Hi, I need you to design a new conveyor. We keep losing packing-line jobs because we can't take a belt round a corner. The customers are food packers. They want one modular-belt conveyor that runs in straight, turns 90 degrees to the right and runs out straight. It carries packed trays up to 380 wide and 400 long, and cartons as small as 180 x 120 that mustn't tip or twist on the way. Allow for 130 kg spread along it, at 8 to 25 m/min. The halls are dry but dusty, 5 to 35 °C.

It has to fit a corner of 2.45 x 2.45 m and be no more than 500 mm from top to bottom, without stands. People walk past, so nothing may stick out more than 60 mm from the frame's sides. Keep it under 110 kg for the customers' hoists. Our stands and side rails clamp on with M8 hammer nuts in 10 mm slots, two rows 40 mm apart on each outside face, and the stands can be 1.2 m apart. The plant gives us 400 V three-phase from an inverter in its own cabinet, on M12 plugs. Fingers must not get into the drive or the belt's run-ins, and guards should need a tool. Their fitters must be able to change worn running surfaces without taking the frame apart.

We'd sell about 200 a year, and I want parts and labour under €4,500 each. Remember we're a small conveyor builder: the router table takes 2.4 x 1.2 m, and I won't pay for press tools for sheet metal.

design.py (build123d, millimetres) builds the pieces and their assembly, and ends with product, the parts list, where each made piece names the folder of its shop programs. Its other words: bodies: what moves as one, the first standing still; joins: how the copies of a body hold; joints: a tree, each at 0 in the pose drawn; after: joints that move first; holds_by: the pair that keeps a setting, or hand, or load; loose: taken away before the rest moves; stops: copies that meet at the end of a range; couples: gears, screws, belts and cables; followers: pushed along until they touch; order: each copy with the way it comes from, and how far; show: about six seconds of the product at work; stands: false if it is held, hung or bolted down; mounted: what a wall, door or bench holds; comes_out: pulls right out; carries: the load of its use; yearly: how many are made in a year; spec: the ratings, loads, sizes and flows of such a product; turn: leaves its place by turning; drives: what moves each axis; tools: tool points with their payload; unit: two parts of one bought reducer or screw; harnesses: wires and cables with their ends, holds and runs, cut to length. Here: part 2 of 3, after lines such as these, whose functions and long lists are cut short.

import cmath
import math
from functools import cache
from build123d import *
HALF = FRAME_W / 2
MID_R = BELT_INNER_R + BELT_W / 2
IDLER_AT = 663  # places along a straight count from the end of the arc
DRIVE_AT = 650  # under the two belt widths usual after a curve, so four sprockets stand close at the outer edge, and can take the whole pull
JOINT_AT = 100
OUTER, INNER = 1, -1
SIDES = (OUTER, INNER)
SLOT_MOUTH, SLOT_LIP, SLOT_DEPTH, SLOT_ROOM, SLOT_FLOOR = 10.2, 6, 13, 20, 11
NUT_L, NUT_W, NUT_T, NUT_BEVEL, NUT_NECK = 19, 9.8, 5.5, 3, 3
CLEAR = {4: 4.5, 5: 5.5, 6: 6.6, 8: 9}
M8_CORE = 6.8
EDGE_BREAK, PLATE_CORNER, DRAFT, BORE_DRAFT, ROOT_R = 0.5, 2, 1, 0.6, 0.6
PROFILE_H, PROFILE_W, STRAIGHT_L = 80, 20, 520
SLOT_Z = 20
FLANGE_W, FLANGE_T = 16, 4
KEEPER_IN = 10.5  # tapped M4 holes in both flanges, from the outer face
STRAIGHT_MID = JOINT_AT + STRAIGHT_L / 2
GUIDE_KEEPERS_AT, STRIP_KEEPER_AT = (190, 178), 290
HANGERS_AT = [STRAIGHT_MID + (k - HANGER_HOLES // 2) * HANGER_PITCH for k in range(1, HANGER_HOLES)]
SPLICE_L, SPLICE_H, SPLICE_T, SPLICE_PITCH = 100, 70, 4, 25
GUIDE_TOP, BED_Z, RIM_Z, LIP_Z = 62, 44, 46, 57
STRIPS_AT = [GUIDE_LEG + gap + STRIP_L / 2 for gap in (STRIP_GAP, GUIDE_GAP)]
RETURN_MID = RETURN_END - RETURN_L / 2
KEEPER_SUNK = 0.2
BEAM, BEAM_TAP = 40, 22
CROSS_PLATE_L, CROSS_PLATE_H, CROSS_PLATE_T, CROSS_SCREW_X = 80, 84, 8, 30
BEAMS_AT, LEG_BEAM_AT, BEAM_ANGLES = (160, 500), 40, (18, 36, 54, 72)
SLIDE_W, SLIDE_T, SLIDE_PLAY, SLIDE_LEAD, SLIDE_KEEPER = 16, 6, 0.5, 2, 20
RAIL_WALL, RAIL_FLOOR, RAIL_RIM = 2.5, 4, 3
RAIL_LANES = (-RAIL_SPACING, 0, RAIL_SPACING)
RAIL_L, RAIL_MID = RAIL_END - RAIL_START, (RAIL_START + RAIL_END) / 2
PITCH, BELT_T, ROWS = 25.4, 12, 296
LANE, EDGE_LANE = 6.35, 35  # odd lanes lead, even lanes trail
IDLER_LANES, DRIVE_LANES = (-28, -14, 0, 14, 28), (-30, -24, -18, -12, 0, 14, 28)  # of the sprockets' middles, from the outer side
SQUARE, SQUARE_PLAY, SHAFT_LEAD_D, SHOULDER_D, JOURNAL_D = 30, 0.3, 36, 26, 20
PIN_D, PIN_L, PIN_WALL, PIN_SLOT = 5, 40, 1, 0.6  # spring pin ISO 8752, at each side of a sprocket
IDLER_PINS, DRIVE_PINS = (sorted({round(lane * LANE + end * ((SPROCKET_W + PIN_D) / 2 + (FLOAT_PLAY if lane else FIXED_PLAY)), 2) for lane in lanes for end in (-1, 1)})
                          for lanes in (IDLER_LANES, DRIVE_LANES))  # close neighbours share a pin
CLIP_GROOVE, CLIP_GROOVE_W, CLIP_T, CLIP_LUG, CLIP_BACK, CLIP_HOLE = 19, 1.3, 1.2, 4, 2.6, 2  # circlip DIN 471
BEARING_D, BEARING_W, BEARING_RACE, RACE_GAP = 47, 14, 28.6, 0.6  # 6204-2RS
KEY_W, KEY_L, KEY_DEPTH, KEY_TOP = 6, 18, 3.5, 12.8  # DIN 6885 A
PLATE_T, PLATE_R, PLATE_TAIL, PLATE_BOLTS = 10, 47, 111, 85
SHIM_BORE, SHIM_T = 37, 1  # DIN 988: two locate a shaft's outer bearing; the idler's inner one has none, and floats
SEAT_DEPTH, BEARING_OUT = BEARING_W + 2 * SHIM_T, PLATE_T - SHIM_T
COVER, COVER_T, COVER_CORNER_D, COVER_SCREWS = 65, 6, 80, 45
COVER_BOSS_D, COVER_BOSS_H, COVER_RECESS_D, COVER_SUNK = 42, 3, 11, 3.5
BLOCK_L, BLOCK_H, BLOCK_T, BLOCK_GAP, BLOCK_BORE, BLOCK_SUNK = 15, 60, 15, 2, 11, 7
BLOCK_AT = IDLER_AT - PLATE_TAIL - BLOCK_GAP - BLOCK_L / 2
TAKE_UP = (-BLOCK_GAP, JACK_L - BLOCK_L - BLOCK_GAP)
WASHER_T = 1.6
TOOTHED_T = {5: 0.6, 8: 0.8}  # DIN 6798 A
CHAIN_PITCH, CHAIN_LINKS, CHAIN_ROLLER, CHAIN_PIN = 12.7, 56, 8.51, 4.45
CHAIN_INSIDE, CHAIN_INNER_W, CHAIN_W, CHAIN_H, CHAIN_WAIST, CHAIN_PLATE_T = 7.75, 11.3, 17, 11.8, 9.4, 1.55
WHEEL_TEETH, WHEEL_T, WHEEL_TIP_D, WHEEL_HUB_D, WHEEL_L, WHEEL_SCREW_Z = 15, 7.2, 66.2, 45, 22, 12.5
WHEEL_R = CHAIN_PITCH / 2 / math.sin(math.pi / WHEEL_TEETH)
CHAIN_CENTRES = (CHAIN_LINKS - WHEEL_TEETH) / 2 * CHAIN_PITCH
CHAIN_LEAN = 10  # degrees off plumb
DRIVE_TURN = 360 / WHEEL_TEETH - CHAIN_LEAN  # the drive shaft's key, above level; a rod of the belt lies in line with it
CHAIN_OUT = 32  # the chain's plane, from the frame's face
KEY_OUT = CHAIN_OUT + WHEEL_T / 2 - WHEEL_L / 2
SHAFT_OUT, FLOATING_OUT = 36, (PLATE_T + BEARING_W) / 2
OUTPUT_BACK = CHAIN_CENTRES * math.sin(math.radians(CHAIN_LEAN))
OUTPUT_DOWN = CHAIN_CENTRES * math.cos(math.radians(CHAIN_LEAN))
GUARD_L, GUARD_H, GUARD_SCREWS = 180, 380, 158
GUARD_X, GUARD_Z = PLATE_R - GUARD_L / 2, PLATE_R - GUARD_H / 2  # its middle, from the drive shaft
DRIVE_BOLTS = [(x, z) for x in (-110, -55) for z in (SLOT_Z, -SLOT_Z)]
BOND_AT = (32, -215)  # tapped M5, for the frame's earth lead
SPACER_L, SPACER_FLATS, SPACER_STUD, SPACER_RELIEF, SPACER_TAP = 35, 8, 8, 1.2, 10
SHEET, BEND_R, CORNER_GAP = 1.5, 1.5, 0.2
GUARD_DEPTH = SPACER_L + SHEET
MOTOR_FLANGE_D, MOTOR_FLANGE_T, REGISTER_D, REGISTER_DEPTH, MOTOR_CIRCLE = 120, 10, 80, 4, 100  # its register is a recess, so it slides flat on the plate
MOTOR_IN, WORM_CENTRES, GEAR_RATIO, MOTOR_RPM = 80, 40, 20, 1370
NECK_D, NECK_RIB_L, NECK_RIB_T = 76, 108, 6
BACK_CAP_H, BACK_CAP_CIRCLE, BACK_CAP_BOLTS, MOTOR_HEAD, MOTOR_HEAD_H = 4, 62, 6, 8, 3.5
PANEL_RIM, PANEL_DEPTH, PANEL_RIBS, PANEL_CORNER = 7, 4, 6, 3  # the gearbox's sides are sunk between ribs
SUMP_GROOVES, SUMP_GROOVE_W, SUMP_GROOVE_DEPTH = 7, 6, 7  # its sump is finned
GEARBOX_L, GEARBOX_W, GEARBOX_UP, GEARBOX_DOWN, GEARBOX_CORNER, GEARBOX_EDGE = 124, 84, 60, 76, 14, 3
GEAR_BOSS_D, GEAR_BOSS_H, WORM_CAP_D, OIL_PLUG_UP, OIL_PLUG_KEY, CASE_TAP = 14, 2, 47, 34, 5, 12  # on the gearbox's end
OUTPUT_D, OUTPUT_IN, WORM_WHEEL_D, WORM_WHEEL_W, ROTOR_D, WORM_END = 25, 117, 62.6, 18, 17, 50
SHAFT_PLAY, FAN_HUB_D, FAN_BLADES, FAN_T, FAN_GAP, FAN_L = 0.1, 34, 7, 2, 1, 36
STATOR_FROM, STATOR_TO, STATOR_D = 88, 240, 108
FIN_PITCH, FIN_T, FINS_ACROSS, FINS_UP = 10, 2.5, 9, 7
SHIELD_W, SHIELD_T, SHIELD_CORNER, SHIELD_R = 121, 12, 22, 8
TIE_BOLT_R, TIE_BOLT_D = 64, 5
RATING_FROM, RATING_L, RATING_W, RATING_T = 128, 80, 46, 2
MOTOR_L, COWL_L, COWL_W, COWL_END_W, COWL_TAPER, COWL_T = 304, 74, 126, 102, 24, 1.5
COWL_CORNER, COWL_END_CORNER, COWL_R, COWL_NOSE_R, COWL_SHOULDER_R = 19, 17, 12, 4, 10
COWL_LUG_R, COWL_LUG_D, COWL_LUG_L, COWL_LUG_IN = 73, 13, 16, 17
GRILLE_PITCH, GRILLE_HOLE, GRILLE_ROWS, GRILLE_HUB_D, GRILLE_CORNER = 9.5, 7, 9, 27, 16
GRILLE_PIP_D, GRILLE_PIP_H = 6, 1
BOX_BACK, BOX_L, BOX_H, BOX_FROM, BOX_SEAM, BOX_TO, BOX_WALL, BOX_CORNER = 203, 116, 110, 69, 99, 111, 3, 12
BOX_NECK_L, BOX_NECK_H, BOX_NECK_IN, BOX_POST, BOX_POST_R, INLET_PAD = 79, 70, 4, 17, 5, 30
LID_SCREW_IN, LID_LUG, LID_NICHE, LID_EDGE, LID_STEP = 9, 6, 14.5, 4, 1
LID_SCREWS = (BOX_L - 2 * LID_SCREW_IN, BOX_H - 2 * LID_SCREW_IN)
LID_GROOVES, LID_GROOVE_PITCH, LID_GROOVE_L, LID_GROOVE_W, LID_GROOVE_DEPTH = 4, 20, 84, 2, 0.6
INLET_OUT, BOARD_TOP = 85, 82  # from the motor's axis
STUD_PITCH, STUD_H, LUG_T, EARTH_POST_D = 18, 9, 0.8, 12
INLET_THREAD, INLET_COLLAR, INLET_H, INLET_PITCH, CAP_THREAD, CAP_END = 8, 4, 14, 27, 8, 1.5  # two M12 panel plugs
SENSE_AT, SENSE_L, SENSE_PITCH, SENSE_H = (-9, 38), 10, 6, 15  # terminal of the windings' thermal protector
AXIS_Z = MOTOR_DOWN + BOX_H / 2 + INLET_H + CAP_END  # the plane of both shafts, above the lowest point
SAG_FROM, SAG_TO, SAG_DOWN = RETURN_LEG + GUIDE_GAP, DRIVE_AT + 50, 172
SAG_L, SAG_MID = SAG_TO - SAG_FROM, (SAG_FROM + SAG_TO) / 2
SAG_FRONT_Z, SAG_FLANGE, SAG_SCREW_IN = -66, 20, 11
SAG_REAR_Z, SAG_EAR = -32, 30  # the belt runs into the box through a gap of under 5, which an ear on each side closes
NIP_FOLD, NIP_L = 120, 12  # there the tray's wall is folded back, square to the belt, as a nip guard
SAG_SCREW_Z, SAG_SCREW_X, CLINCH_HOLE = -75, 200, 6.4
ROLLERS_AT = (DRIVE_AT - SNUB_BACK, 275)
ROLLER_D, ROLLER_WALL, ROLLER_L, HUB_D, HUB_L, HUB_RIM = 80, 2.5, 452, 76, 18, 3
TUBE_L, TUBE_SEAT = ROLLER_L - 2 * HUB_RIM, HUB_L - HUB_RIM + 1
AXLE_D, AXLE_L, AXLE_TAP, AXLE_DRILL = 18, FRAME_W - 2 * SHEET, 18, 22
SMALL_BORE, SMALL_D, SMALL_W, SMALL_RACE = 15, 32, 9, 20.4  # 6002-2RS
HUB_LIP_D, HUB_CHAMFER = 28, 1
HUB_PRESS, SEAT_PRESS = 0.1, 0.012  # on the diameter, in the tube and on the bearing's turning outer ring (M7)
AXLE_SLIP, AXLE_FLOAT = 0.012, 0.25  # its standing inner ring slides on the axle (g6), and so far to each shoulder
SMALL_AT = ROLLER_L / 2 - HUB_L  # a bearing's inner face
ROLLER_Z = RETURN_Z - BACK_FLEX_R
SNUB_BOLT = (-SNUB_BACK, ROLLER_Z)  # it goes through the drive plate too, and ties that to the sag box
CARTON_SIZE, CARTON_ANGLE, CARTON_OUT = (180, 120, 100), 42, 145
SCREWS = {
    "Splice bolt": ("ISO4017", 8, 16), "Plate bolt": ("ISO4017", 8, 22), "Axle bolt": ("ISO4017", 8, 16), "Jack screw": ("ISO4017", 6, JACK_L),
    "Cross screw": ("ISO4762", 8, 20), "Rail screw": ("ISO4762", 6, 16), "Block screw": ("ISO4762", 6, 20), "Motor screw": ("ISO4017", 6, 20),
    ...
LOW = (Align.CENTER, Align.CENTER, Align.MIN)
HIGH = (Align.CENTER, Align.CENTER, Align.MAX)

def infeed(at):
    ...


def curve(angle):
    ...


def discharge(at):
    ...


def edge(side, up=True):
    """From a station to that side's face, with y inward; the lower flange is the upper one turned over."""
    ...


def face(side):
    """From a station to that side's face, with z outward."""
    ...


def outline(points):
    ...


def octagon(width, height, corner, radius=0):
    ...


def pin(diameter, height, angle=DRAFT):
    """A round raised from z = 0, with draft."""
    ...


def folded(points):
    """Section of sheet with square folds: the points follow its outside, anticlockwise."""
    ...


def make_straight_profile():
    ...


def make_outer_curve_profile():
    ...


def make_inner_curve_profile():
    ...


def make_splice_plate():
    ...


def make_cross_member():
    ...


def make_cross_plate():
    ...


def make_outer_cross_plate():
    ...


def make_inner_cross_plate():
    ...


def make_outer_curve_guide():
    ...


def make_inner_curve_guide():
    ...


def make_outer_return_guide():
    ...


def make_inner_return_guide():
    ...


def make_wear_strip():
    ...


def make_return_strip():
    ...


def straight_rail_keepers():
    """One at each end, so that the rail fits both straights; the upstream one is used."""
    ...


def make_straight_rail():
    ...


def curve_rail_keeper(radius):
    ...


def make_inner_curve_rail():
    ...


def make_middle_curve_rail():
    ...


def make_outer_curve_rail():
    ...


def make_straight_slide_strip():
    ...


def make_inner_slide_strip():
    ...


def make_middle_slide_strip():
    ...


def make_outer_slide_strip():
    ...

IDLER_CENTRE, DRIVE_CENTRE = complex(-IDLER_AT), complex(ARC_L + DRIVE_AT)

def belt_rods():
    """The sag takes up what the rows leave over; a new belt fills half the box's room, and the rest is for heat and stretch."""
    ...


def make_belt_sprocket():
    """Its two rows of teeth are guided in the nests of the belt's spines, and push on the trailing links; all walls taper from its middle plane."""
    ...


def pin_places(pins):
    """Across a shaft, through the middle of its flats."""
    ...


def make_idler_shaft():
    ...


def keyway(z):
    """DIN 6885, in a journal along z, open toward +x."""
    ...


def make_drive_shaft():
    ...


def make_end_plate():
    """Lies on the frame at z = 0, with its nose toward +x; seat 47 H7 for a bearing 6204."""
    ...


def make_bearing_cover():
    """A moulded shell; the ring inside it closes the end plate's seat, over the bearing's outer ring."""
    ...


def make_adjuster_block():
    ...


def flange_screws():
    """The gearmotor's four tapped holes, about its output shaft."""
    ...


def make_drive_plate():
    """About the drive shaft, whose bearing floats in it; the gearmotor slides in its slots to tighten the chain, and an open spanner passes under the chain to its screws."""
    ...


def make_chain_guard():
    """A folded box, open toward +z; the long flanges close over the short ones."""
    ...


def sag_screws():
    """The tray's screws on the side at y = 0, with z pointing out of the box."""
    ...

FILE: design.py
def make_inner_sag_side():
    """Flush with the frame's face at y = 0; its top flange is screwed under the profile."""
    half, top, bottom, bend = SAG_L / 2 - SHEET, -PROFILE_H / 2, SHEET - SAG_DOWN, BEND_R + SHEET
    hanger_end, low = JOINT_AT + STRAIGHT_L - SAG_MID, bottom + bend + SHEET
    with BuildPart() as side:
        extrude(Plane.XY.offset(low) * folded([(-half, SAG_FLANGE), (-half, 0), (half, 0), (half, SAG_FLANGE)]), SAG_FRONT_Z - low, dir=(0, 0, 1))
        extrude(Plane.YZ * folded([(0, top - bend - SHEET), (0, bottom), (SAG_FLANGE, bottom)]), half - bend - SHEET, both=True)
        extrude(Plane.YZ.offset(-half) * folded([(FLANGE_W, top), (0, top), (0, SAG_FRONT_Z + SHEET)]), half + hanger_end, dir=(1, 0, 0))
        with BuildSketch(Plane.XZ):
            with Locations((half - bend - SHEET, SAG_REAR_Z)):
                RectangleRounded(SAG_EAR, SAG_EAR, PLATE_CORNER, align=(Align.MAX, Align.MAX))
        extrude(amount=-SHEET)
        corners = side.edges().filter_by(lambda e: math.isclose(e.length, SHEET))
        fillet(corners.filter_by_position(Axis.Y, FLANGE_W - 1, SAG_FLANGE + 1), PLATE_CORNER)
        with Locations(Location((bend + SHEET - half, 0, SAG_FRONT_Z + SHEET / 2), (90, 0, 0))):
            Hole(SHEET, 2 * SHEET)  # round end of the relief
        with Locations(*[(at - SAG_MID, KEEPER_IN, top) for at in HANGERS_AT]):
            Hole(CLEAR[4] / 2, 2 * SHEET)
        with Locations(*sag_screws()):
            Hole(CLINCH_HOLE / 2, 3 * SHEET)
        with Locations(*[Location((at - SAG_MID, 0, ROLLER_Z), (90, 0, 0)) for at in ROLLERS_AT]):
            Hole(CLEAR[8] / 2, 2 * SHEET)
    return side.part


def make_outer_sag_side():
    with BuildPart() as side:
        add(make_inner_sag_side())
        mirror(about=Plane.XZ, mode=Mode.REPLACE)
    return side.part


def tray_screws():
    return [Pos(0, y, 0) * place for y in (-HALF, HALF - 2 * SAG_SCREW_IN) for place in sag_screws()]


def make_sag_tray():
    with BuildPart() as tray:
        extrude(Plane.XZ * folded([(-SAG_L / 2, SAG_FRONT_Z), (-SAG_L / 2, -SAG_DOWN), (SAG_L / 2, -SAG_DOWN), (SAG_L / 2, SAG_REAR_Z)]), HALF, both=True)
        rim, fold = tray.faces().sort_by(Axis.Z)[-1], Axis((SAG_L / 2 + BEND_R, 0, SAG_REAR_Z), (0, 1, 0))
        revolve(rim, fold, NIP_FOLD)
        extrude(rim.rotate(fold, NIP_FOLD), NIP_L)
        fillet(tray.edges().filter_by(lambda e: math.isclose(e.length, SHEET)), PLATE_CORNER)
        with Locations(*tray_screws()):
            Hole(CLEAR[5] / 2, 2 * SHEET)
    return tray.part


def make_roller_tube():
    """Both ends are bored for the hubs."""
    with BuildPart() as tube:
        add(ring(ROLLER_D - 2 * ROLLER_WALL, ROLLER_D, TUBE_L))
        with Locations((0, 0, 0), (0, 0, TUBE_L)):
            Cylinder(HUB_D / 2, 2 * TUBE_SEAT, mode=Mode.SUBTRACT)
        ends = tube.faces().sort_by(Axis.Z)
        chamfer([end.inner_wires()[0].edge() for end in (ends[0], ends[-1])], EDGE_BREAK)
    return tube.part


def make_roller_hub():
    """Outer face at z = 0; pressed into the tube and of the same metal, with a seat for a bearing 6002."""
    rim, plug, seat, lip, floor = ROLLER_D / 2, (HUB_D + HUB_PRESS) / 2, (SMALL_D - SEAT_PRESS) / 2, HUB_LIP_D / 2, HUB_L - SMALL_W
    with BuildPart() as hub:
        revolve(Plane.XZ * outline([(lip, 0), (rim - HUB_CHAMFER, 0), (rim, HUB_CHAMFER), (rim, HUB_RIM), (plug, HUB_RIM), (plug, HUB_L - 2 * HUB_CHAMFER),
                                    (plug - HUB_CHAMFER, HUB_L), (seat + EDGE_BREAK, HUB_L), (seat, HUB_L - EDGE_BREAK), (seat, floor), (lip, floor)]), Axis.Z)
    return hub.part


def make_roller_axle():
    with BuildPart() as axle:
        Cylinder((SMALL_BORE - AXLE_SLIP) / 2, AXLE_L)
        chamfer(axle.edges().filter_by(GeomType.CIRCLE), EDGE_BREAK)
        Cylinder(AXLE_D / 2, 2 * (SMALL_AT - AXLE_FLOAT))
        with Locations((0, 0, AXLE_L / 2), (0, 0, -AXLE_L / 2)):
            Hole(8 / 2, AXLE_TAP)
            Hole(M8_CORE / 2, AXLE_DRILL)
    return axle.part


# ---------------------------------------------------------------- gearmotor (bought)
# Its flange face lies at z = 0 with the output shaft along +z; the motor lies along -x, under the shaft.

def across_motor(back):
    """A plane across the motor, so far behind the output shaft, that looks toward the fan."""
    return Plane((-back, -WORM_CENTRES, -MOTOR_IN), (0, 0, 1), (-1, 0, 0))


def over_box(out):
    """A plane of the terminal box, so far from the motor's axis."""
    return Plane.XY.offset(out - MOTOR_IN).shift_origin((-BOX_BACK, -WORM_CENTRES, out - MOTOR_IN))


def in_box(out):
    """The same plane, with x pointing down to the plugs and y toward the gearbox."""
    return over_box(out).rotated((0, 0, -90))


def studs():
    """U1, V1 and W1, the star point's three studs, and the earth stud, on that plane."""
    return [*((x, k * STUD_PITCH) for x in (-STUD_PITCH / 2, -1.5 * STUD_PITCH) for k in (1, 0, -1)), (-STUD_PITCH / 2, -2 * STUD_PITCH)]


def box_room():
    """Plan of the terminal box's inside, with a post for a lid screw in each corner."""
    with BuildSketch(mode=Mode.PRIVATE) as room:
        Rectangle(BOX_L - 2 * BOX_WALL, BOX_H - 2 * BOX_WALL)
        with GridLocations(BOX_L, BOX_H, 2, 2):
            RectangleRounded(2 * BOX_POST, 2 * BOX_POST, BOX_POST_R, mode=Mode.SUBTRACT)
    return room.sketch


def gear_housing():
    with BuildPart(mode=Mode.PRIVATE) as housing:
        with BuildSketch(Plane.XY.offset(-MOTOR_IN)):
            with Locations((0, (GEARBOX_UP - GEARBOX_DOWN) / 2)):
                RectangleRounded(GEARBOX_L, GEARBOX_UP + GEARBOX_DOWN, GEARBOX_CORNER)
        extrude(amount=GEARBOX_W / 2, both=True)
        fillet(housing.edges().filter_by(Plane.XY), GEARBOX_EDGE)
        with BuildSketch(Plane.XY.offset(-MOTOR_IN - GEARBOX_W / 2), Plane.XY.offset(GEARBOX_W / 2 - MOTOR_IN - PANEL_DEPTH)) as panels:
            with Locations((0, (GEARBOX_UP - GEARBOX_DOWN) / 2)):
                RectangleRounded(GEARBOX_L - 2 * PANEL_RIM, GEARBOX_UP + GEARBOX_DOWN - 2 * PANEL_RIM, GEARBOX_CORNER - PANEL_RIM)
            Circle(NECK_D / 2 + PANEL_CORNER, mode=Mode.SUBTRACT)
            with PolarLocations(0, PANEL_RIBS):
                Rectangle(GEARBOX_L, NECK_RIB_T, align=(Align.MIN, Align.CENTER), mode=Mode.SUBTRACT)
            fillet(panels.vertices(Select.LAST), PANEL_CORNER)
        extrude(amount=PANEL_DEPTH, mode=Mode.SUBTRACT)
        with BuildSketch(Plane((0, -GEARBOX_DOWN, -MOTOR_IN), (0, 0, -1), (1, 0, 0))):
            with GridLocations(FIN_PITCH, 0, SUMP_GROOVES, 1):
                SlotOverall(2 * SUMP_GROOVE_DEPTH, SUMP_GROOVE_W, 90)
        extrude(amount=GEARBOX_L / 2, both=True, mode=Mode.SUBTRACT)
        Cylinder(MOTOR_FLANGE_D / 2, MOTOR_FLANGE_T, align=HIGH)
        Cylinder(NECK_D / 2, MOTOR_IN + GEARBOX_W / 2 + BACK_CAP_H, align=HIGH)
        with BuildSketch(Plane.XY.offset(-MOTOR_IN - GEARBOX_W / 2 - BACK_CAP_H)):
            with PolarLocations(BACK_CAP_CIRCLE / 2, BACK_CAP_BOLTS):
                RegularPolygon(MOTOR_HEAD / 2, 6, major_radius=False)
        extrude(amount=-MOTOR_HEAD_H)
        Box(NECK_RIB_L, NECK_RIB_T, MOTOR_IN, align=HIGH)
        Hole(REGISTER_D / 2, REGISTER_DEPTH)
        with Locations(*flange_screws()):
            Hole(6 / 2, MOTOR_FLANGE_T)
        with BuildSketch(gearbox_end()):
            Circle(GEAR_BOSS_D / 2)  # earth boss
            with Locations((0, OIL_PLUG_UP)):
                Circle(GEAR_BOSS_D / 2)
                RegularPolygon(OIL_PLUG_KEY / 2, 6, major_radius=False, mode=Mode.SUBTRACT)
            with Locations((0, -WORM_CENTRES)):
                Circle(WORM_CAP_D / 2)
        extrude(amount=-GEAR_BOSS_H)
        with Locations(gearbox_end()):
            Hole(5 / 2, CASE_TAP)
    return housing.part


def stator_housing():
    fins = COWL_W - 2 * COWL_T
    with BuildPart(mode=Mode.PRIVATE) as housing:
        with BuildSketch(across_motor(STATOR_TO)):
            Circle(STATOR_D / 2)
        extrude(amount=(GEARBOX_L - GEARBOX_CORNER) / 2 - STATOR_TO)
        extrude(across_motor(STATOR_FROM) * octagon(SHIELD_W, SHIELD_W, SHIELD_CORNER, SHIELD_R), -SHIELD_T)
        with BuildSketch(across_motor(STATOR_FROM)):
            with GridLocations(FIN_PITCH, 0, FINS_ACROSS, 1):
                Rectangle(FIN_T, fins)
            with GridLocations(0, FIN_PITCH, 1, FINS_UP):
                Rectangle(fins, FIN_T)
            with PolarLocations(TIE_BOLT_R, 4, 45):
                Circle(TIE_BOLT_D / 2)
        extrude(amount=STATOR_TO - STATOR_FROM)
        with BuildSketch(across_motor(STATOR_TO)):
            with PolarLocations((STATOR_D / 2 + TIE_BOLT_R) / 2, 4, 45):
                SlotCenterToCenter(TIE_BOLT_R - STATOR_D / 2, 2 * TIE_BOLT_D)
        extrude(amount=-SHIELD_T)  # ears of the rear end shield
        with BuildSketch(across_motor(STATOR_FROM - SHIELD_T)):
            with PolarLocations(TIE_BOLT_R, 4, 45):
                RegularPolygon(MOTOR_HEAD / 2, 6, major_radius=False)
        extrude(amount=-MOTOR_HEAD_H)
        with BuildSketch(across_motor(RATING_FROM)):
            with Locations((-fins / 2, 0)):
                Rectangle(RATING_T, RATING_W)
        extrude(amount=RATING_L)  # pad of the rating plate
    return housing.part


def terminal_box():
    with BuildPart(mode=Mode.PRIVATE) as box:
        with BuildSketch(over_box(BOX_FROM)):
            RectangleRounded(BOX_L, BOX_H, BOX_CORNER)
        extrude(amount=BOX_SEAM - BOX_FROM)
        fillet(box.edges().group_by(Axis.Z)[0], BOX_WALL)
        with BuildSketch(over_box(BOX_FROM)):
            with Locations((BOX_L / 2 - BOX_NECK_IN, 0)):
                RectangleRounded(BOX_NECK_L, BOX_NECK_H, BOX_CORNER / 2, align=(Align.MAX, Align.CENTER))
        extrude(amount=-BOX_FROM / 2)
        with BuildSketch(over_box(BOX_SEAM)):
            add(box_room())
            with Locations((0, -BOX_H / 2), (INLET_PITCH, -BOX_H / 2)):
                Rectangle(INLET_PAD, 2 * INLET_THREAD, mode=Mode.SUBTRACT)
        extrude(amount=BOX_FROM + BOX_WALL - BOX_SEAM, mode=Mode.SUBTRACT)
        with BuildSketch(in_box(BOX_FROM)):
            with Locations((-STUD_PITCH, 0)):
                RectangleRounded(2 * STUD_PITCH, 3 * STUD_PITCH, BOX_WALL)  # terminal board
            with Locations(studs()[-1]):
                Circle(EARTH_POST_D / 2)
        extrude(amount=BOARD_TOP - BOX_FROM)
        with BuildSketch(in_box(BOARD_TOP)):
            with Locations(*studs()):
                Circle(4 / 2)
        extrude(amount=STUD_H)
        with Locations(over_box(BOX_SEAM)):
            with GridLocations(*LID_SCREWS, 2, 2):
                Hole(5 / 2, CASE_TAP)
        with Locations(*inlet_places()):
            Hole(16 / 2, INLET_THREAD)
    return box.part


def make_gearmotor_case():
    with BuildPart() as case:
        add([gear_housing(), stator_housing(), terminal_box()])
        Hole((OUTPUT_D + SHAFT_PLAY) / 2, OUTPUT_IN + SHAFT_PLAY)
        with BuildSketch(across_motor(STATOR_TO)):
            Circle((ROTOR_D + SHAFT_PLAY) / 2)
        extrude(amount=-STATOR_TO - WORM_END - SHAFT_PLAY, mode=Mode.SUBTRACT)
        with Locations((0, 0, -MOTOR_IN)):
            Cylinder(WORM_WHEEL_D / 2 + 1, WORM_WHEEL_W + 2 * SHAFT_PLAY, mode=Mode.SUBTRACT)
    return case.part


def inlet_places():
    """The power plug and the signal plug, under the terminal box, where their sockets and cables hang free."""
    return [in_box(INLET_OUT).location * Location((BOX_H / 2, y, 0), (0, 90, 0)) for y in (0, INLET_PITCH)]


def gearbox_end():
    return Plane((GEARBOX_L / 2 + GEAR_BOSS_H, 0, -MOTOR_IN), (0, 0, -1), (1, 0, 0))


def make_star_link():
    """Joins the far ends of the three windings."""
    with BuildPart() as link:
        with BuildSketch():
            SlotCenterToCenter(2 * STUD_PITCH, 9, 90)
            with GridLocations(0, STUD_PITCH, 1, 3):
                Circle(4.3 / 2, mode=Mode.SUBTRACT)
        extrude(amount=LUG_T)
    return link.part


def make_protector_terminal():
    """Two screw terminals, entered from +x."""
    with BuildPart() as block:
        Box(SENSE_L, 2 * SENSE_PITCH + 2, SENSE_H, align=LOW)
        with GridLocations(0, SENSE_PITCH, 1, 2):
            with Locations((0, 0, SENSE_H)):
                Hole(4 / 2, 2)
            with Locations(Location((SENSE_L / 2, 0, BOARD_TOP - BOX_FROM - BOX_WALL), (0, 90, 0))):
                Hole(3 / 2, SENSE_L - 2)
    return block.part


def cowl_skin(inset):
    """The fan cowl's outside, or so far inside it."""
    full, end = (octagon(w - 2 * inset, w - 2 * inset, corner - 0.6 * inset, COWL_R - inset) for w, corner in ((COWL_W, COWL_CORNER), (COWL_END_W, COWL_END_CORNER)))
    with BuildPart(mode=Mode.PRIVATE) as skin:
        loft([across_motor(MOTOR_L - COWL_TAPER) * full, across_motor(MOTOR_L - inset) * end], ruled=True)
        extrude(across_motor(MOTOR_L - COWL_TAPER) * full, COWL_TAPER - COWL_L)
        fillet(skin.edges().filter_by_position(Axis.X, COWL_TAPER - MOTOR_L - 1, COWL_TAPER - MOTOR_L + 1), COWL_SHOULDER_R - inset)
        fillet(skin.faces().sort_by(Axis.X)[0].edges(), COWL_NOSE_R - inset)
    return skin.part


def make_gearmotor_cowl():
    grille = (GRILLE_ROWS - 1) * GRILLE_PITCH + GRILLE_HOLE
    with BuildPart() as cowl:
        add(cowl_skin(0))
        with BuildSketch(across_motor(MOTOR_L - COWL_LUG_IN)):
            with PolarLocations(COWL_LUG_R, 4, 45):
                Circle(COWL_LUG_D / 2)
        extrude(amount=-COWL_LUG_L)  # lugs of its fixing screws
        with BuildSketch(across_motor(MOTOR_L - COWL_LUG_IN)):
            with PolarLocations(COWL_LUG_R, 4, 45):
                RegularPolygon(MOTOR_HEAD / 2, 6, major_radius=False)
        extrude(amount=MOTOR_HEAD_H)
        add(cowl_skin(COWL_T), mode=Mode.SUBTRACT)
        with BuildSketch(across_motor(MOTOR_L)):
            with GridLocations(GRILLE_PITCH, GRILLE_PITCH, GRILLE_ROWS, GRILLE_ROWS):
                Rectangle(GRILLE_HOLE, GRILLE_HOLE)
            add(octagon(grille, grille, GRILLE_CORNER), mode=Mode.INTERSECT)
            Circle(GRILLE_HUB_D / 2, mode=Mode.SUBTRACT)
        extrude(amount=-COWL_T, mode=Mode.SUBTRACT)
        with Locations(across_motor(MOTOR_L)):
            add(pin(GRILLE_PIP_D, GRILLE_PIP_H, 45))
    return cowl.part


def make_gearmotor_lid():
    with BuildPart() as lid:
        with BuildSketch(over_box(BOX_SEAM)):
            RectangleRounded(BOX_L, BOX_H, BOX_CORNER)
        extrude(amount=BOX_TO - BOX_SEAM)
        fillet(lid.edges().group_by(Axis.Z)[-1], LID_EDGE)
        extrude(over_box(BOX_SEAM) * box_room(), BOX_TO - BOX_SEAM - BOX_WALL, mode=Mode.SUBTRACT)
        with BuildSketch(over_box(BOX_SEAM + LID_LUG)):
            with GridLocations(BOX_L, BOX_H, 2, 2):
                RectangleRounded(2 * LID_NICHE, 2 * LID_NICHE, BOX_POST_R)
        extrude(amount=BOX_TO - BOX_SEAM, mode=Mode.SUBTRACT)
        with BuildSketch(over_box(BOX_TO)):
            with GridLocations(0, LID_GROOVE_PITCH, 1, LID_GROOVES):
                SlotOverall(LID_GROOVE_L, LID_GROOVE_W)
        extrude(amount=-LID_GROOVE_DEPTH, mode=Mode.SUBTRACT)
        with BuildSketch(over_box(BOX_TO)):
            with GridLocations(0, BOX_H, 1, 2):
                Rectangle(BOX_L, 2 * LID_NICHE)
        extrude(amount=-LID_STEP, mode=Mode.SUBTRACT)  # a step from screw to screw, above and below
        with Locations(over_box(BOX_SEAM)):
            with GridLocations(*LID_SCREWS, 2, 2):
                Hole(CLEAR[5] / 2)
    return lid.part


def make_gearmotor_shaft():
    with BuildPart() as shaft:
        Cylinder(JOURNAL_D / 2, SHAFT_OUT, align=LOW)
        chamfer(shaft.edges().sort_by(Axis.Z)[-1], EDGE_BREAK)
        Cylinder(OUTPUT_D / 2, KEY_OUT - WHEEL_L / 2, align=LOW)
        Cylinder(OUTPUT_D / 2, OUTPUT_IN, align=HIGH)
        with Locations((0, 0, -MOTOR_IN)):
            Cylinder(WORM_WHEEL_D / 2, WORM_WHEEL_W)  # without its teeth
        add(keyway(KEY_OUT), mode=Mode.SUBTRACT)
    return shaft.part


def make_gearmotor_rotor():
    with BuildPart() as rotor:
        with BuildSketch(across_motor(STATOR_TO + FAN_GAP)):
            Circle(ROTOR_D / 2)
        extrude(amount=-FAN_GAP - STATOR_TO - WORM_END)
        with BuildSketch(across_motor(STATOR_TO + FAN_GAP)):
            Circle(FAN_HUB_D / 2)
            with PolarLocations(0, FAN_BLADES):
                Rectangle(STATOR_D / 2, FAN_T, align=(Align.MIN, Align.CENTER))
        extrude(amount=FAN_L)
    return rotor.part


# ---------------------------------------------------------------- standard parts

def ring(bore, outside, height):
    with BuildPart() as part:
        with BuildSketch():
            Circle(outside / 2)
            Circle(bore / 2, mode=Mode.SUBTRACT)
        extrude(amount=height)
    return part.part


def hexagon(flats, height, z=0):
    with BuildPart(mode=Mode.PRIVATE) as prism:
        with BuildSketch(Plane.XY.offset(z)):
            RegularPolygon(flats / 2, 6, major_radius=False)
        extrude(amount=height)
    return prism.part


# Head diameter or width across flats, head height, key
HEADS = {"ISO4017": {6: (10, 4, 0), 8: (13, 5.3, 0)}, "ISO4762": {5: (8.5, 5, 4), 6: (10, 6, 5), 8: (13, 8, 6)},
         "ISO7380": {4: (7.6, 2.2, 2.5), 5: (9.5, 2.75, 3)}, "ISO10642": {4: (8.96, 2.48, 2.5), 8: (17.92, 4.96, 5)}, "ISO4026": {6: (6, 0, 3)}}


def make_screw(standard, d, length):
    across, high, key = HEADS[standard][d]
    top = 0 if standard == "ISO10642" else high
    with BuildPart() as screw:
        Cylinder(d / 2, length, align=HIGH)
        chamfer(screw.edges().sort_by(Axis.Z)[0], d / 10)
        if standard == "ISO4017":
            with BuildPart():
                add(hexagon(across, high))
                Cone(across / 2 + 1.25 * high, across / 2 - 0.1, high, align=LOW, mode=Mode.INTERSECT)
        elif standard == "ISO4762":
            Cylinder(across / 2, high, align=LOW)
            chamfer(screw.edges().sort_by(Axis.Z)[-1], d / 12)
        elif standard == "ISO7380":
            with BuildSketch(Plane.XZ):
                with BuildLine():
                    Polyline((0.4 * d, high), (0, high), (0, 0), (across / 2, 0), (across / 2, 0.15 * high))
                    RadiusArc((across / 2, 0.15 * high), (0.4 * d, high), -0.6 * across)
                make_face()
            revolve(axis=Axis.Z)
        elif standard == "ISO10642":
            Cone(d / 2, across / 2, high, align=HIGH)
        if key:
            add(hexagon(key, -0.6 * key, top), mode=Mode.SUBTRACT)
    return screw.part


def make_hammer_nut(d):
    """Drawn turned and tight: its shoulders lie on z = 0, the slot runs along x."""
    with BuildPart() as nut:
        with BuildSketch():
            Rectangle(NUT_W, NUT_L + 1)
        extrude(amount=-NUT_T)
        revolve(Plane.XZ * outline([(0, 0), (0, -NUT_T), (NUT_L / 2 - NUT_BEVEL, -NUT_T), (NUT_L / 2, NUT_BEVEL - NUT_T), (NUT_L / 2, 0)]), Axis.Z, mode=Mode.INTERSECT)
        with BuildSketch() as neck:
            Rectangle(NUT_W, NUT_W)
            fillet([v for v in neck.vertices() if v.X * v.Y > 0], 0.48 * NUT_W)  # its two sharp corners stop it at a quarter turn
        extrude(amount=NUT_NECK)
        Hole(d / 2)
    return nut.part


def make_clinch_nut():
    with BuildPart() as nut:
        Cylinder(8.7 / 2, 2, align=LOW)
        Cylinder(CLINCH_HOLE / 2, 0.9, align=HIGH)
        Hole(5 / 2)
    return nut.part


def make_guard_spacer():
    """Its stud stays in the drive plate when the guard comes off."""
    with BuildPart() as spacer:
        add(hexagon(SPACER_FLATS, SPACER_L))
        Cylinder(4 / 2, SPACER_RELIEF, align=HIGH)
        with Locations((0, 0, -SPACER_RELIEF)):
            Cylinder(5 / 2, SPACER_STUD - SPACER_RELIEF, align=HIGH)
        chamfer(spacer.edges().sort_by(Axis.Z)[0], EDGE_BREAK)
        with Locations((0, 0, SPACER_L)):
            Hole(5 / 2, SPACER_TAP)
    return spacer.part


def make_terminal_nut():
    with BuildPart() as nut:
        add(hexagon(7, 3.2))
        Hole(4 / 2)
    return nut.part


def make_circlip():
    inner = CLIP_GROOVE / 2
    with BuildPart() as clip:
        with BuildSketch():
            with Locations((0, 0.2 * CLIP_BACK)):
                Circle(inner + 0.8 * CLIP_BACK)
            Rectangle(3 * CLIP_LUG, inner + 2 * CLIP_LUG, align=(Align.CENTER, Align.MAX))
            Circle(inner + CLIP_LUG, mode=Mode.INTERSECT)
            Circle(inner, mode=Mode.SUBTRACT)
            Rectangle(CLIP_LUG, inner + 2 * CLIP_LUG, align=(Align.CENTER, Align.MAX), mode=Mode.SUBTRACT)
            with Locations(*[(x, -math.sqrt((inner + CLIP_LUG / 2) ** 2 - CLIP_LUG**2)) for x in (CLIP_LUG, -CLIP_LUG)]):
                Circle(CLIP_HOLE / 2, mode=Mode.SUBTRACT)
        extrude(amount=CLIP_T)
    return clip.part


def make_spring_pin():
    with BuildPart() as tube:
        Cylinder(PIN_D / 2, PIN_L)
        chamfer(tube.edges().filter_by(GeomType.CIRCLE), PIN_WALL / 2)
        Hole(PIN_D / 2 - PIN_WALL)
        Box(PIN_SLOT, PIN_D, PIN_L, align=(Align.CENTER, Align.MIN, Align.CENTER), mode=Mode.SUBTRACT)
    return tube.part


def make_key():
    return keyway(0)


def make_chain_wheel():
    """Teeth centred on z = 0, hub toward -z; a tooth gap, the keyway and the set screw point along +x."""
    seat, flank = 0.505 * CHAIN_ROLLER, 0.12 * CHAIN_ROLLER * (WHEEL_TEETH + 2)  # ISO 606
    span = math.radians(70 - 45 / WHEEL_TEETH)
    tip, root, thin = WHEEL_TIP_D / 2, WHEEL_TIP_D / 2 - CHAIN_PITCH / 2, WHEEL_T / 2 - 0.13 * CHAIN_PITCH
    with BuildSketch(mode=Mode.PRIVATE) as gap:
        with BuildLine():
            floor = CenterArc((WHEEL_R, 0), seat, 180, -math.degrees(span))
            side = JernArc(floor @ 1, floor % 1, flank, 25)
            Line(side @ 1, ((side @ 1).X + seat, 0))
            mirror(about=Plane.XZ)
        make_face()
    with BuildPart() as wheel:
        revolve(Plane.XZ * outline([(0, WHEEL_T / 2), (0, WHEEL_T / 2 - WHEEL_L), (WHEEL_HUB_D / 2, WHEEL_T / 2 - WHEEL_L), (WHEEL_HUB_D / 2, -WHEEL_T / 2),
                                    (root, -WHEEL_T / 2), (tip, -thin), (tip, thin), (root, WHEEL_T / 2)]), Axis.Z)
        with BuildSketch():
            with PolarLocations(0, WHEEL_TEETH):
                add(gap.sketch)
        extrude(amount=WHEEL_T / 2, both=True, mode=Mode.SUBTRACT)
        Hole(JOURNAL_D / 2)
        Box(KEY_TOP, KEY_W, 2 * WHEEL_L, align=(Align.MIN, Align.CENTER, Align.CENTER), mode=Mode.SUBTRACT)
        with Locations(Location((0, 0, -WHEEL_SCREW_Z), (0, 90, 0))):
            Cylinder(6 / 2, WHEEL_HUB_D, align=LOW, mode=Mode.SUBTRACT)
    return wheel.part


def chain_links():
    """Where each link's middle lies; one wheel turns about the origin, the other at x = CHAIN_CENTRES."""
    run, half = CHAIN_CENTRES / CHAIN_PITCH, []
    for k in range(CHAIN_LINKS // 2):
        wrap = max(k - run, 0) * 360 / WHEEL_TEETH
        half.append(Vector(min(k, run) * CHAIN_PITCH, 0) + Vector(0, WHEEL_R).rotate(Axis.Z, -wrap))
    pins = half + [Vector(CHAIN_CENTRES, 0) - p for p in half]
    return [Location((p + q) / 2, (0, 0, math.degrees(math.atan2(q.Y - p.Y, q.X - p.X)))) for p, q in zip(pins, pins[1:] + pins[:1])]


def chain_link(inside, outside, pin_d, pin_l, bore=0):
    with BuildPart(mode=Mode.PRIVATE) as link:
        with BuildSketch(Plane.XY.offset(inside / 2), Plane.XY.offset(-outside / 2)):
            SlotCenterToCenter(CHAIN_PITCH, CHAIN_H)
            with GridLocations(0, CHAIN_WAIST + CHAIN_PITCH, 1, 2):
                Circle(CHAIN_PITCH / 2, mode=Mode.SUBTRACT)
        extrude(amount=(outside - inside) / 2)
        with GridLocations(CHAIN_PITCH, 0, 2, 1):
            Cylinder(pin_d / 2, pin_l)
            if bore:
                Hole(bore / 2)
    return link.part.solid()


def make_roller_chain():
    inner = chain_link(CHAIN_INSIDE, CHAIN_INNER_W, CHAIN_ROLLER, CHAIN_INSIDE, CHAIN_PIN + 0.08)
    outer = chain_link(CHAIN_INNER_W + 0.1, CHAIN_INNER_W + 0.1 + 2 * CHAIN_PLATE_T, CHAIN_PIN, CHAIN_W)
    return Part(Compound([(outer if k % 2 else inner).moved(place) for k, place in enumerate(chain_links())]).wrapped)


def make_carton():
    with BuildPart() as carton:
        Box(*CARTON_SIZE, align=LOW)
        fillet(carton.edges(), 2)
    return carton.part


def make_panel_plug(cup, pin_d, circle):
    """M12 male: power, S-coded to IEC 61076-2-111, or signal, A-coded to IEC 61076-2-101."""
    with BuildPart() as plug:
        Cylinder(16 / 2, INLET_THREAD, align=HIGH)
        add(hexagon(19, INLET_COLLAR))
        Cylinder(12 / 2, INLET_H, align=LOW)
        with Locations((0, 0, INLET_H)):
            Hole(cup / 2, 9)
        with PolarLocations(circle / 2, 4, 45):  # the power plug's earth pin leads the others
            Cylinder(pin_d / 2, INLET_H - 2, align=LOW)
        with Locations((cup / 2, 0, 0)):
            Cylinder(0.7, INLET_H - 1, align=LOW)  # key
    return plug.part


def make_plug_cap():
    """Keeps a plug tight until the plant's cable goes on."""
    with BuildPart() as cap:
        Cylinder(15 / 2, CAP_THREAD + CAP_END, align=LOW)
        chamfer(cap.edges().sort_by(Axis.Z)[-1], 1)
        Cylinder(12 / 2, CAP_THREAD, align=LOW, mode=Mode.SUBTRACT)
    return cap.part


# ---------------------------------------------------------------- places

def cross_nut_z(bend):
    """A nut's shoulders behind a cross plate, where they meet the lips of a straight or a curved slot."""
    radius = MID_R + bend * (HALF - PROFILE_W)
    return bend * (radius - math.sqrt((radius + bend * SLOT_LIP) ** 2 - (CROSS_SCREW_X - bend * NUT_W / 2) ** 2)) if bend else -SLOT_LIP


OVER = Rot(180, 0, 0)
ACROSS = Rot(90, 0, 0)  # z toward the inner side
CENTRE = Location((0, 0, AXIS_Z), (0, 0, -45))
STRAIGHTS = (infeed, discharge)

IDLER_TURN = math.degrees(cmath.phase(min(belt_rods(), key=lambda rod: rod.real) - IDLER_CENTRE))

SPLICES = [straight(JOINT_AT) * face(side) for side in SIDES for straight in STRAIGHTS]
SPLICE_BOLTS = [splice * hole for splice in SPLICES for hole in GridLocations(SPLICE_PITCH, 2 * SLOT_Z, 4, 2)]
# Each strip is screwed near one end, and grows toward the other.
SIDE_KEEPERS = [*((infeed, at, True) for at in (*GUIDE_KEEPERS_AT, sum(STRIPS_AT) - STRIP_KEEPER_AT)), (discharge, STRIP_KEEPER_AT, True),
                (infeed, GUIDE_KEEPERS_AT[0], False), (infeed, STRIP_KEEPER_AT, False)]
KEEPERS = [straight(at) * edge(side, up) * Pos(0, KEEPER_IN, BED_Z - KEEPER_SUNK) for side in SIDES for straight, at, up in SIDE_KEEPERS]
BEAMS = [*(straight(at) for straight in STRAIGHTS for at in (LEG_BEAM_AT, *BEAMS_AT)), *(curve(angle) for angle in BEAM_ANGLES)]
STRAIGHT_BEAMS = len(BEAMS) - len(BEAM_ANGLES)
BEAM_ENDS = [(beam * face(side) * Pos(0, 0, -PROFILE_W) * OVER, side * (k >= STRAIGHT_BEAMS)) for k, beam in enumerate(BEAMS) for side in SIDES]
CROSS_NUTS = [end * Pos(x, 0, cross_nut_z(bend)) for end, bend in BEAM_ENDS for x in (CROSS_SCREW_X, -CROSS_SCREW_X)]
RAIL_NUTS = [beam * Location((0, lane, BEAM / 2 - SLOT_LIP), (0, 0, 90)) for beam in BEAMS for lane in RAIL_LANES]
CURVE_SLIDES = CENTRE * Pos(0, 0, BED_Z - SLIDE_T)
STRAIGHT_SLIDES = [straight(RAIL_MID) * Pos(0, lane, BED_Z - SLIDE_T) for straight in STRAIGHTS for lane in RAIL_LANES]
SLIDE_KEEPERS = [*(CURVE_SLIDES * curve_rail_keeper(MID_R + lane) for lane in RAIL_LANES), *(place * straight_rail_keepers()[0] for place in STRAIGHT_SLIDES)]

DRIVE_SHAFT = discharge(DRIVE_AT) * ACROSS * Rot(0, 0, DRIVE_TURN)
IDLER_SHAFT = infeed(IDLER_AT) * ACROSS * Rot(0, 0, IDLER_TURN)
SHAFTS = ((IDLER_SHAFT, IDLER_LANES, IDLER_PINS), (DRIVE_SHAFT, DRIVE_LANES, DRIVE_PINS))
END_PLATES = [*(infeed(IDLER_AT) * face(side) * Rot(0, 0, 180) for side in SIDES), discharge(DRIVE_AT) * face(OUTER)]
DRIVE_PLATE = discharge(DRIVE_AT) * face(INNER)
PLATE_BOLT_PLACES = [*(plate * Pos(-PLATE_BOLTS, y, 0) for plate in END_PLATES for y in (SLOT_Z, -SLOT_Z)), *(DRIVE_PLATE * Pos(x, y, 0) for x, y in DRIVE_BOLTS)]
BEARINGS = [*(plate * Pos(0, 0, BEARING_OUT - BEARING_W) for plate in END_PLATES), DRIVE_PLATE * Pos(0, 0, FLOATING_OUT - BEARING_W)]
LOCATING = (1, 3)  # the bearings on the frame's outer side
BLOCKS = [infeed(BLOCK_AT) * face(side) for side in SIDES]
BLOCK_NUTS = [block * Pos(0, y, -SLOT_LIP) for block in BLOCKS for y in (SLOT_Z, -SLOT_Z)]

MOTOR = DRIVE_PLATE * Pos(-OUTPUT_BACK, -OUTPUT_DOWN, 0)
CHAIN = DRIVE_PLATE * Location((0, 0, CHAIN_OUT), (0, 0, -90 - CHAIN_LEAN))
WHEEL_SHAFTS = [DRIVE_PLATE * Rot(0, 0, DRIVE_TURN), MOTOR * Rot(0, 0, 180 - CHAIN_LEAN)]
GUARD = DRIVE_PLATE * Pos(GUARD_X, GUARD_Z, PLATE_T)
GUARD_POSTS = [GUARD * Pos(end * GUARD_SCREWS / 2, 0, 0) for end in (-1, 1)]
STUDS = [MOTOR * in_box(BOARD_TOP).location * Pos(x, y, 0) for x, y in studs()]
INLET, SIGNAL_PLUG = (MOTOR * place for place in inlet_places())
SENSE = MOTOR * in_box(BOX_FROM + BOX_WALL).location * Pos(*SENSE_AT, 0)
BONDS = [MOTOR * gearbox_end().location, DRIVE_PLATE * Pos(*BOND_AT, 0) * OVER]

SAG_BOX = discharge(SAG_MID)
TRAY_SCREWS = [SAG_BOX * place for place in tray_screws()]
ROLLERS = [discharge(at) * Pos(0, 0, ROLLER_Z) * ACROSS for at in ROLLERS_AT]
ROLLER_ENDS = [end for roller in ROLLERS for end in (roller * OVER, roller)]
ROLLER_BEARINGS = [end * Pos(0, 0, SMALL_AT) for end in ROLLER_ENDS]
AXLE_SEATS = [end * Pos(0, 0, HALF) for end in (ROLLER_ENDS[0], *ROLLER_ENDS[2:])]
SNUB_SEAT = DRIVE_PLATE * Pos(*SNUB_BOLT, PLATE_T)
CARTON = curve(CARTON_ANGLE) * Pos(0, CARTON_OUT, BED_Z + BELT_T)


if __name__ == "__main__":
    straight_profile, splice_plate, cross_member = make_straight_profile(), make_splice_plate(), make_cross_member()
    flat_plate, outer_plate, inner_plate = make_cross_plate(), make_outer_cross_plate(), make_inner_cross_plate()
    wear_strip, return_strip, straight_rail, straight_slide_strip = make_wear_strip(), make_return_strip(), make_straight_rail(), make_straight_slide_strip()
    belt_sprocket, end_plate, bearing_cover, adjuster_block = make_belt_sprocket(), make_end_plate(), make_bearing_cover(), make_adjuster_block()
    guard_spacer, chain_wheel, key, plug_cap = make_guard_spacer(), make_chain_wheel(), make_key(), make_plug_cap()
    roller_axle, roller_tube, roller_hub = make_roller_axle(), make_roller_tube(), make_roller_hub()
    nut_m8, nut_m6, clinch_nut, terminal_nut = make_hammer_nut(8), make_hammer_nut(6), make_clinch_nut(), make_terminal_nut()

    washer_m6, toothed_m8, toothed_m5 = ring(6.4, 18, WASHER_T), ring(8.4, 15, TOOTHED_T[8]), ring(5.3, 10, TOOTHED_T[5])  # teeth pressed flat
    spring_pin, bearing_circlip, bearing_shim = make_spring_pin(), make_circlip(), ring(SHIM_BORE, BEARING_D - 0.2, SHIM_T)
    inner_ring, outer_ring = ring(JOURNAL_D, BEARING_RACE, BEARING_W), ring(BEARING_RACE + RACE_GAP, BEARING_D, BEARING_W)
    small_inner_ring, small_outer_ring = ring(SMALL_BORE, SMALL_RACE, SMALL_W), ring(SMALL_RACE + RACE_GAP, SMALL_D, SMALL_W)
    screw = {name: make_screw(*size) for name, size in SCREWS.items()}

    assembly = Compound(children=[
        CENTRE * make_outer_curve_profile(),  # Outer curve profile-1
        CENTRE * make_inner_curve_profile(),  # Inner curve profile-1
        *[straight(STRAIGHT_MID) * edge(side) * straight_profile for side in SIDES for straight in STRAIGHTS],  # Straight profile
        *[place * splice_plate for place in SPLICES],  # Splice plate
        *[place * Pos(0, 0, SPLICE_T) * screw["Splice bolt"] for place in SPLICE_BOLTS],  # Splice bolt
        *[place * Pos(0, 0, -SLOT_LIP) * nut_m8 for place in SPLICE_BOLTS],  # Splice nut
        *[place * cross_member for place in BEAMS],  # Cross member
        *[place * flat_plate for place, bend in BEAM_ENDS if not bend],  # Cross plate
        *[place * outer_plate for place, bend in BEAM_ENDS if bend == OUTER],  # Outer cross plate
        *[place * inner_plate for place, bend in BEAM_ENDS if bend == INNER],  # Inner cross plate
        *[place * Pos(0, 0, KEEPER_SUNK) * OVER * screw["Core screw"] for place, _ in BEAM_ENDS],  # Core screw
        *[place * Pos(x, 0, CROSS_PLATE_T) * screw["Cross screw"] for place, _ in BEAM_ENDS for x in (CROSS_SCREW_X, -CROSS_SCREW_X)],  # Cross screw
        *[place * nut_m8 for place in CROSS_NUTS],  # Cross nut

        CENTRE * make_outer_curve_guide(),  # Outer curve guide-1
        CENTRE * make_inner_curve_guide(),  # Inner curve guide-1
        CENTRE * Rot(0, 180, 0) * make_outer_return_guide(),  # Outer return guide-1
        CENTRE * Rot(0, 180, 0) * make_inner_return_guide(),  # Inner return guide-1
        *[straight(at) * edge(side) * wear_strip for side in SIDES for straight, at in zip(STRAIGHTS, STRIPS_AT)],  # Wear strip
        *[infeed(RETURN_MID) * edge(side, up=False) * return_strip for side in SIDES],  # Return strip
        *[place * screw["Keeper screw"] for place in KEEPERS],  # Keeper screw
        CENTRE * Pos(0, 0, BEAM / 2) * make_inner_curve_rail(),  # Inner curve rail-1
        CENTRE * Pos(0, 0, BEAM / 2) * make_middle_curve_rail(),  # Middle curve rail-1
        CENTRE * Pos(0, 0, BEAM / 2) * make_outer_curve_rail(),  # Outer curve rail-1
        *[straight(RAIL_MID) * Location((0, lane, BEAM / 2), (0, 0, turn)) * straight_rail for straight, turn in zip(STRAIGHTS, (180, 0)) for lane in RAIL_LANES],  # Straight rail
        *[place * Pos(0, 0, SLOT_LIP + RAIL_FLOOR) * screw["Rail screw"] for place in RAIL_NUTS],  # Rail screw
        *[place * nut_m6 for place in RAIL_NUTS],  # Rail nut
        CURVE_SLIDES * make_inner_slide_strip(),  # Inner slide strip-1
        CURVE_SLIDES * make_middle_slide_strip(),  # Middle slide strip-1
        CURVE_SLIDES * make_outer_slide_strip(),  # Outer slide strip-1
        *[place * straight_slide_strip for place in STRAIGHT_SLIDES],  # Straight slide strip
        *[place * Pos(0, 0, SLIDE_T - KEEPER_SUNK) * screw["Slide screw"] for place in SLIDE_KEEPERS],  # Slide screw

        IDLER_SHAFT * make_idler_shaft(),  # Idler shaft-1
        DRIVE_SHAFT * make_drive_shaft(),  # Drive shaft-1
        *[shaft * Pos(0, 0, lane * LANE) * belt_sprocket for shaft, lanes, _ in SHAFTS for lane in lanes],  # Belt sprocket
        *[shaft * place * spring_pin for shaft, _, pins in SHAFTS for place in pin_places(pins)],  # Spring pin
        *[place * end_plate for place in END_PLATES],  # End plate
        DRIVE_PLATE * make_drive_plate(),  # Drive plate-1
        *[place * Pos(0, 0, PLATE_T + TOOTHED_T[8]) * screw["Plate bolt"] for place in PLATE_BOLT_PLACES],  # Plate bolt
        *[place * Pos(0, 0, PLATE_T) * toothed_m8 for place in PLATE_BOLT_PLACES],  # Plate washer
        *[place * Pos(0, 0, -SLOT_LIP) * nut_m8 for place in PLATE_BOLT_PLACES],  # Plate nut
        *[place * inner_ring for place in BEARINGS],  # Shaft bearing inner
        *[place * outer_ring for place in BEARINGS],  # Shaft bearing outer
        *[place * Pos(0, 0, BEARING_W) * bearing_circlip for place in BEARINGS],  # Bearing circlip
        *[BEARINGS[n - 1] * Pos(0, 0, z) * bearing_shim for n in LOCATING for z in (-SHIM_T, BEARING_W)],  # Bearing shim
        *[place * Pos(0, 0, PLATE_T) * bearing_cover for place in END_PLATES],  # Bearing cover
        *[place * Pos(0, 0, PLATE_T + COVER_T - COVER_SUNK) * hole * screw["Cover screw"] for place in END_PLATES for hole in GridLocations(COVER_SCREWS, COVER_SCREWS, 2, 2)],  # Cover screw
        *[place * adjuster_block for place in BLOCKS],  # Adjuster block
        *[place * Pos(0, 0, SLOT_LIP + BLOCK_T - BLOCK_SUNK) * screw["Block screw"] for place in BLOCK_NUTS],  # Block screw
        *[place * nut_m6 for place in BLOCK_NUTS],  # Block nut
        *[place * Location((BLOCK_L / 2 + TAKE_UP[1], 0, BLOCK_T / 2), (0, 90, 0)) * screw["Jack screw"] for place in BLOCKS],  # Jack screw

        MOTOR * make_gearmotor_case(),  # Gearmotor case-1
        MOTOR * make_gearmotor_cowl(),  # Gearmotor cowl-1
        MOTOR * make_gearmotor_rotor(),  # Gearmotor rotor-1
        WHEEL_SHAFTS[1] * make_gearmotor_shaft(),  # Gearmotor shaft-1
        MOTOR * make_gearmotor_lid(),  # Gearmotor lid-1
        *[MOTOR * over_box(BOX_SEAM + LID_LUG).location * hole * screw["Lid screw"] for hole in GridLocations(*LID_SCREWS, 2, 2)],  # Lid screw
        *[place * Pos(0, 0, LUG_T) * terminal_nut for place in STUDS],  # Terminal nut
        STUDS[4] * make_star_link(),  # Star link-1
        SENSE * make_protector_terminal(),  # Protector terminal-1
        INLET * make_panel_plug(10, 1.5, 5.8),  # Power inlet-1
        SIGNAL_PLUG * make_panel_plug(8.2, 1, 5),  # Signal plug-1
        *[place * Pos(0, 0, INLET_H - CAP_THREAD) * plug_cap for place in (INLET, SIGNAL_PLUG)],  # Plug cap
        *[place * Pos(0, 0, LUG_T) * toothed_m5 for place in BONDS],  # Earth washer
        *[place * Pos(0, 0, LUG_T + TOOTHED_T[5]) * screw["Earth screw"] for place in BONDS],  # Earth screw
        *[MOTOR * Pos(x, y, PLATE_T + WASHER_T) * screw["Motor screw"] for x, y in flange_screws()],  # Motor screw
        *[MOTOR * Pos(x, y, PLATE_T) * washer_m6 for x, y in flange_screws()],  # Motor washer
        *[place * Pos(0, 0, CHAIN_OUT) * chain_wheel for place in WHEEL_SHAFTS],  # Chain wheel
        *[place * Pos(0, 0, KEY_OUT) * key for place in WHEEL_SHAFTS],  # Key
        *[place * Location((WHEEL_HUB_D / 2, 0, CHAIN_OUT - WHEEL_SCREW_Z), (0, 90, 0)) * screw["Set screw"] for place in WHEEL_SHAFTS],  # Set screw
        CHAIN * make_roller_chain(),  # Roller chain-1
        GUARD * Pos(0, 0, GUARD_DEPTH) * OVER * make_chain_guard(),  # Chain guard-1
        *[place * guard_spacer for place in GUARD_POSTS],  # Guard spacer
        *[place * Pos(0, 0, GUARD_DEPTH) * screw["Guard screw"] for place in GUARD_POSTS],  # Guard screw

        SAG_BOX * Pos(0, -HALF, 0) * make_inner_sag_side(),  # Inner sag side-1
        SAG_BOX * Pos(0, HALF, 0) * make_outer_sag_side(),  # Outer sag side-1
        *[discharge(at) * edge(side, up=False) * Pos(0, KEEPER_IN, PROFILE_H / 2 + SHEET) * screw["Hanger screw"] for side in SIDES for at in HANGERS_AT],  # Hanger screw
        SAG_BOX * make_sag_tray(),  # Sag tray-1
        *[place * screw["Tray screw"] for place in TRAY_SCREWS],  # Tray screw
        *[place * Pos(0, 0, -2 * SHEET) * OVER * clinch_nut for place in TRAY_SCREWS],  # Clinch nut
        *[place * roller_axle for place in ROLLERS],  # Roller axle
        *[place * Pos(0, 0, HUB_RIM - ROLLER_L / 2) * roller_tube for place in ROLLERS],  # Roller tube
        *[end * Pos(0, 0, ROLLER_L / 2) * OVER * roller_hub for end in ROLLER_ENDS],  # Roller hub
        *[place * small_inner_ring for place in ROLLER_BEARINGS],  # Roller bearing inner
        *[place * small_outer_ring for place in ROLLER_BEARINGS],  # Roller bearing outer
        *[place * Pos(0, 0, TOOTHED_T[8]) * screw["Axle bolt"] for place in AXLE_SEATS],  # Axle bolt
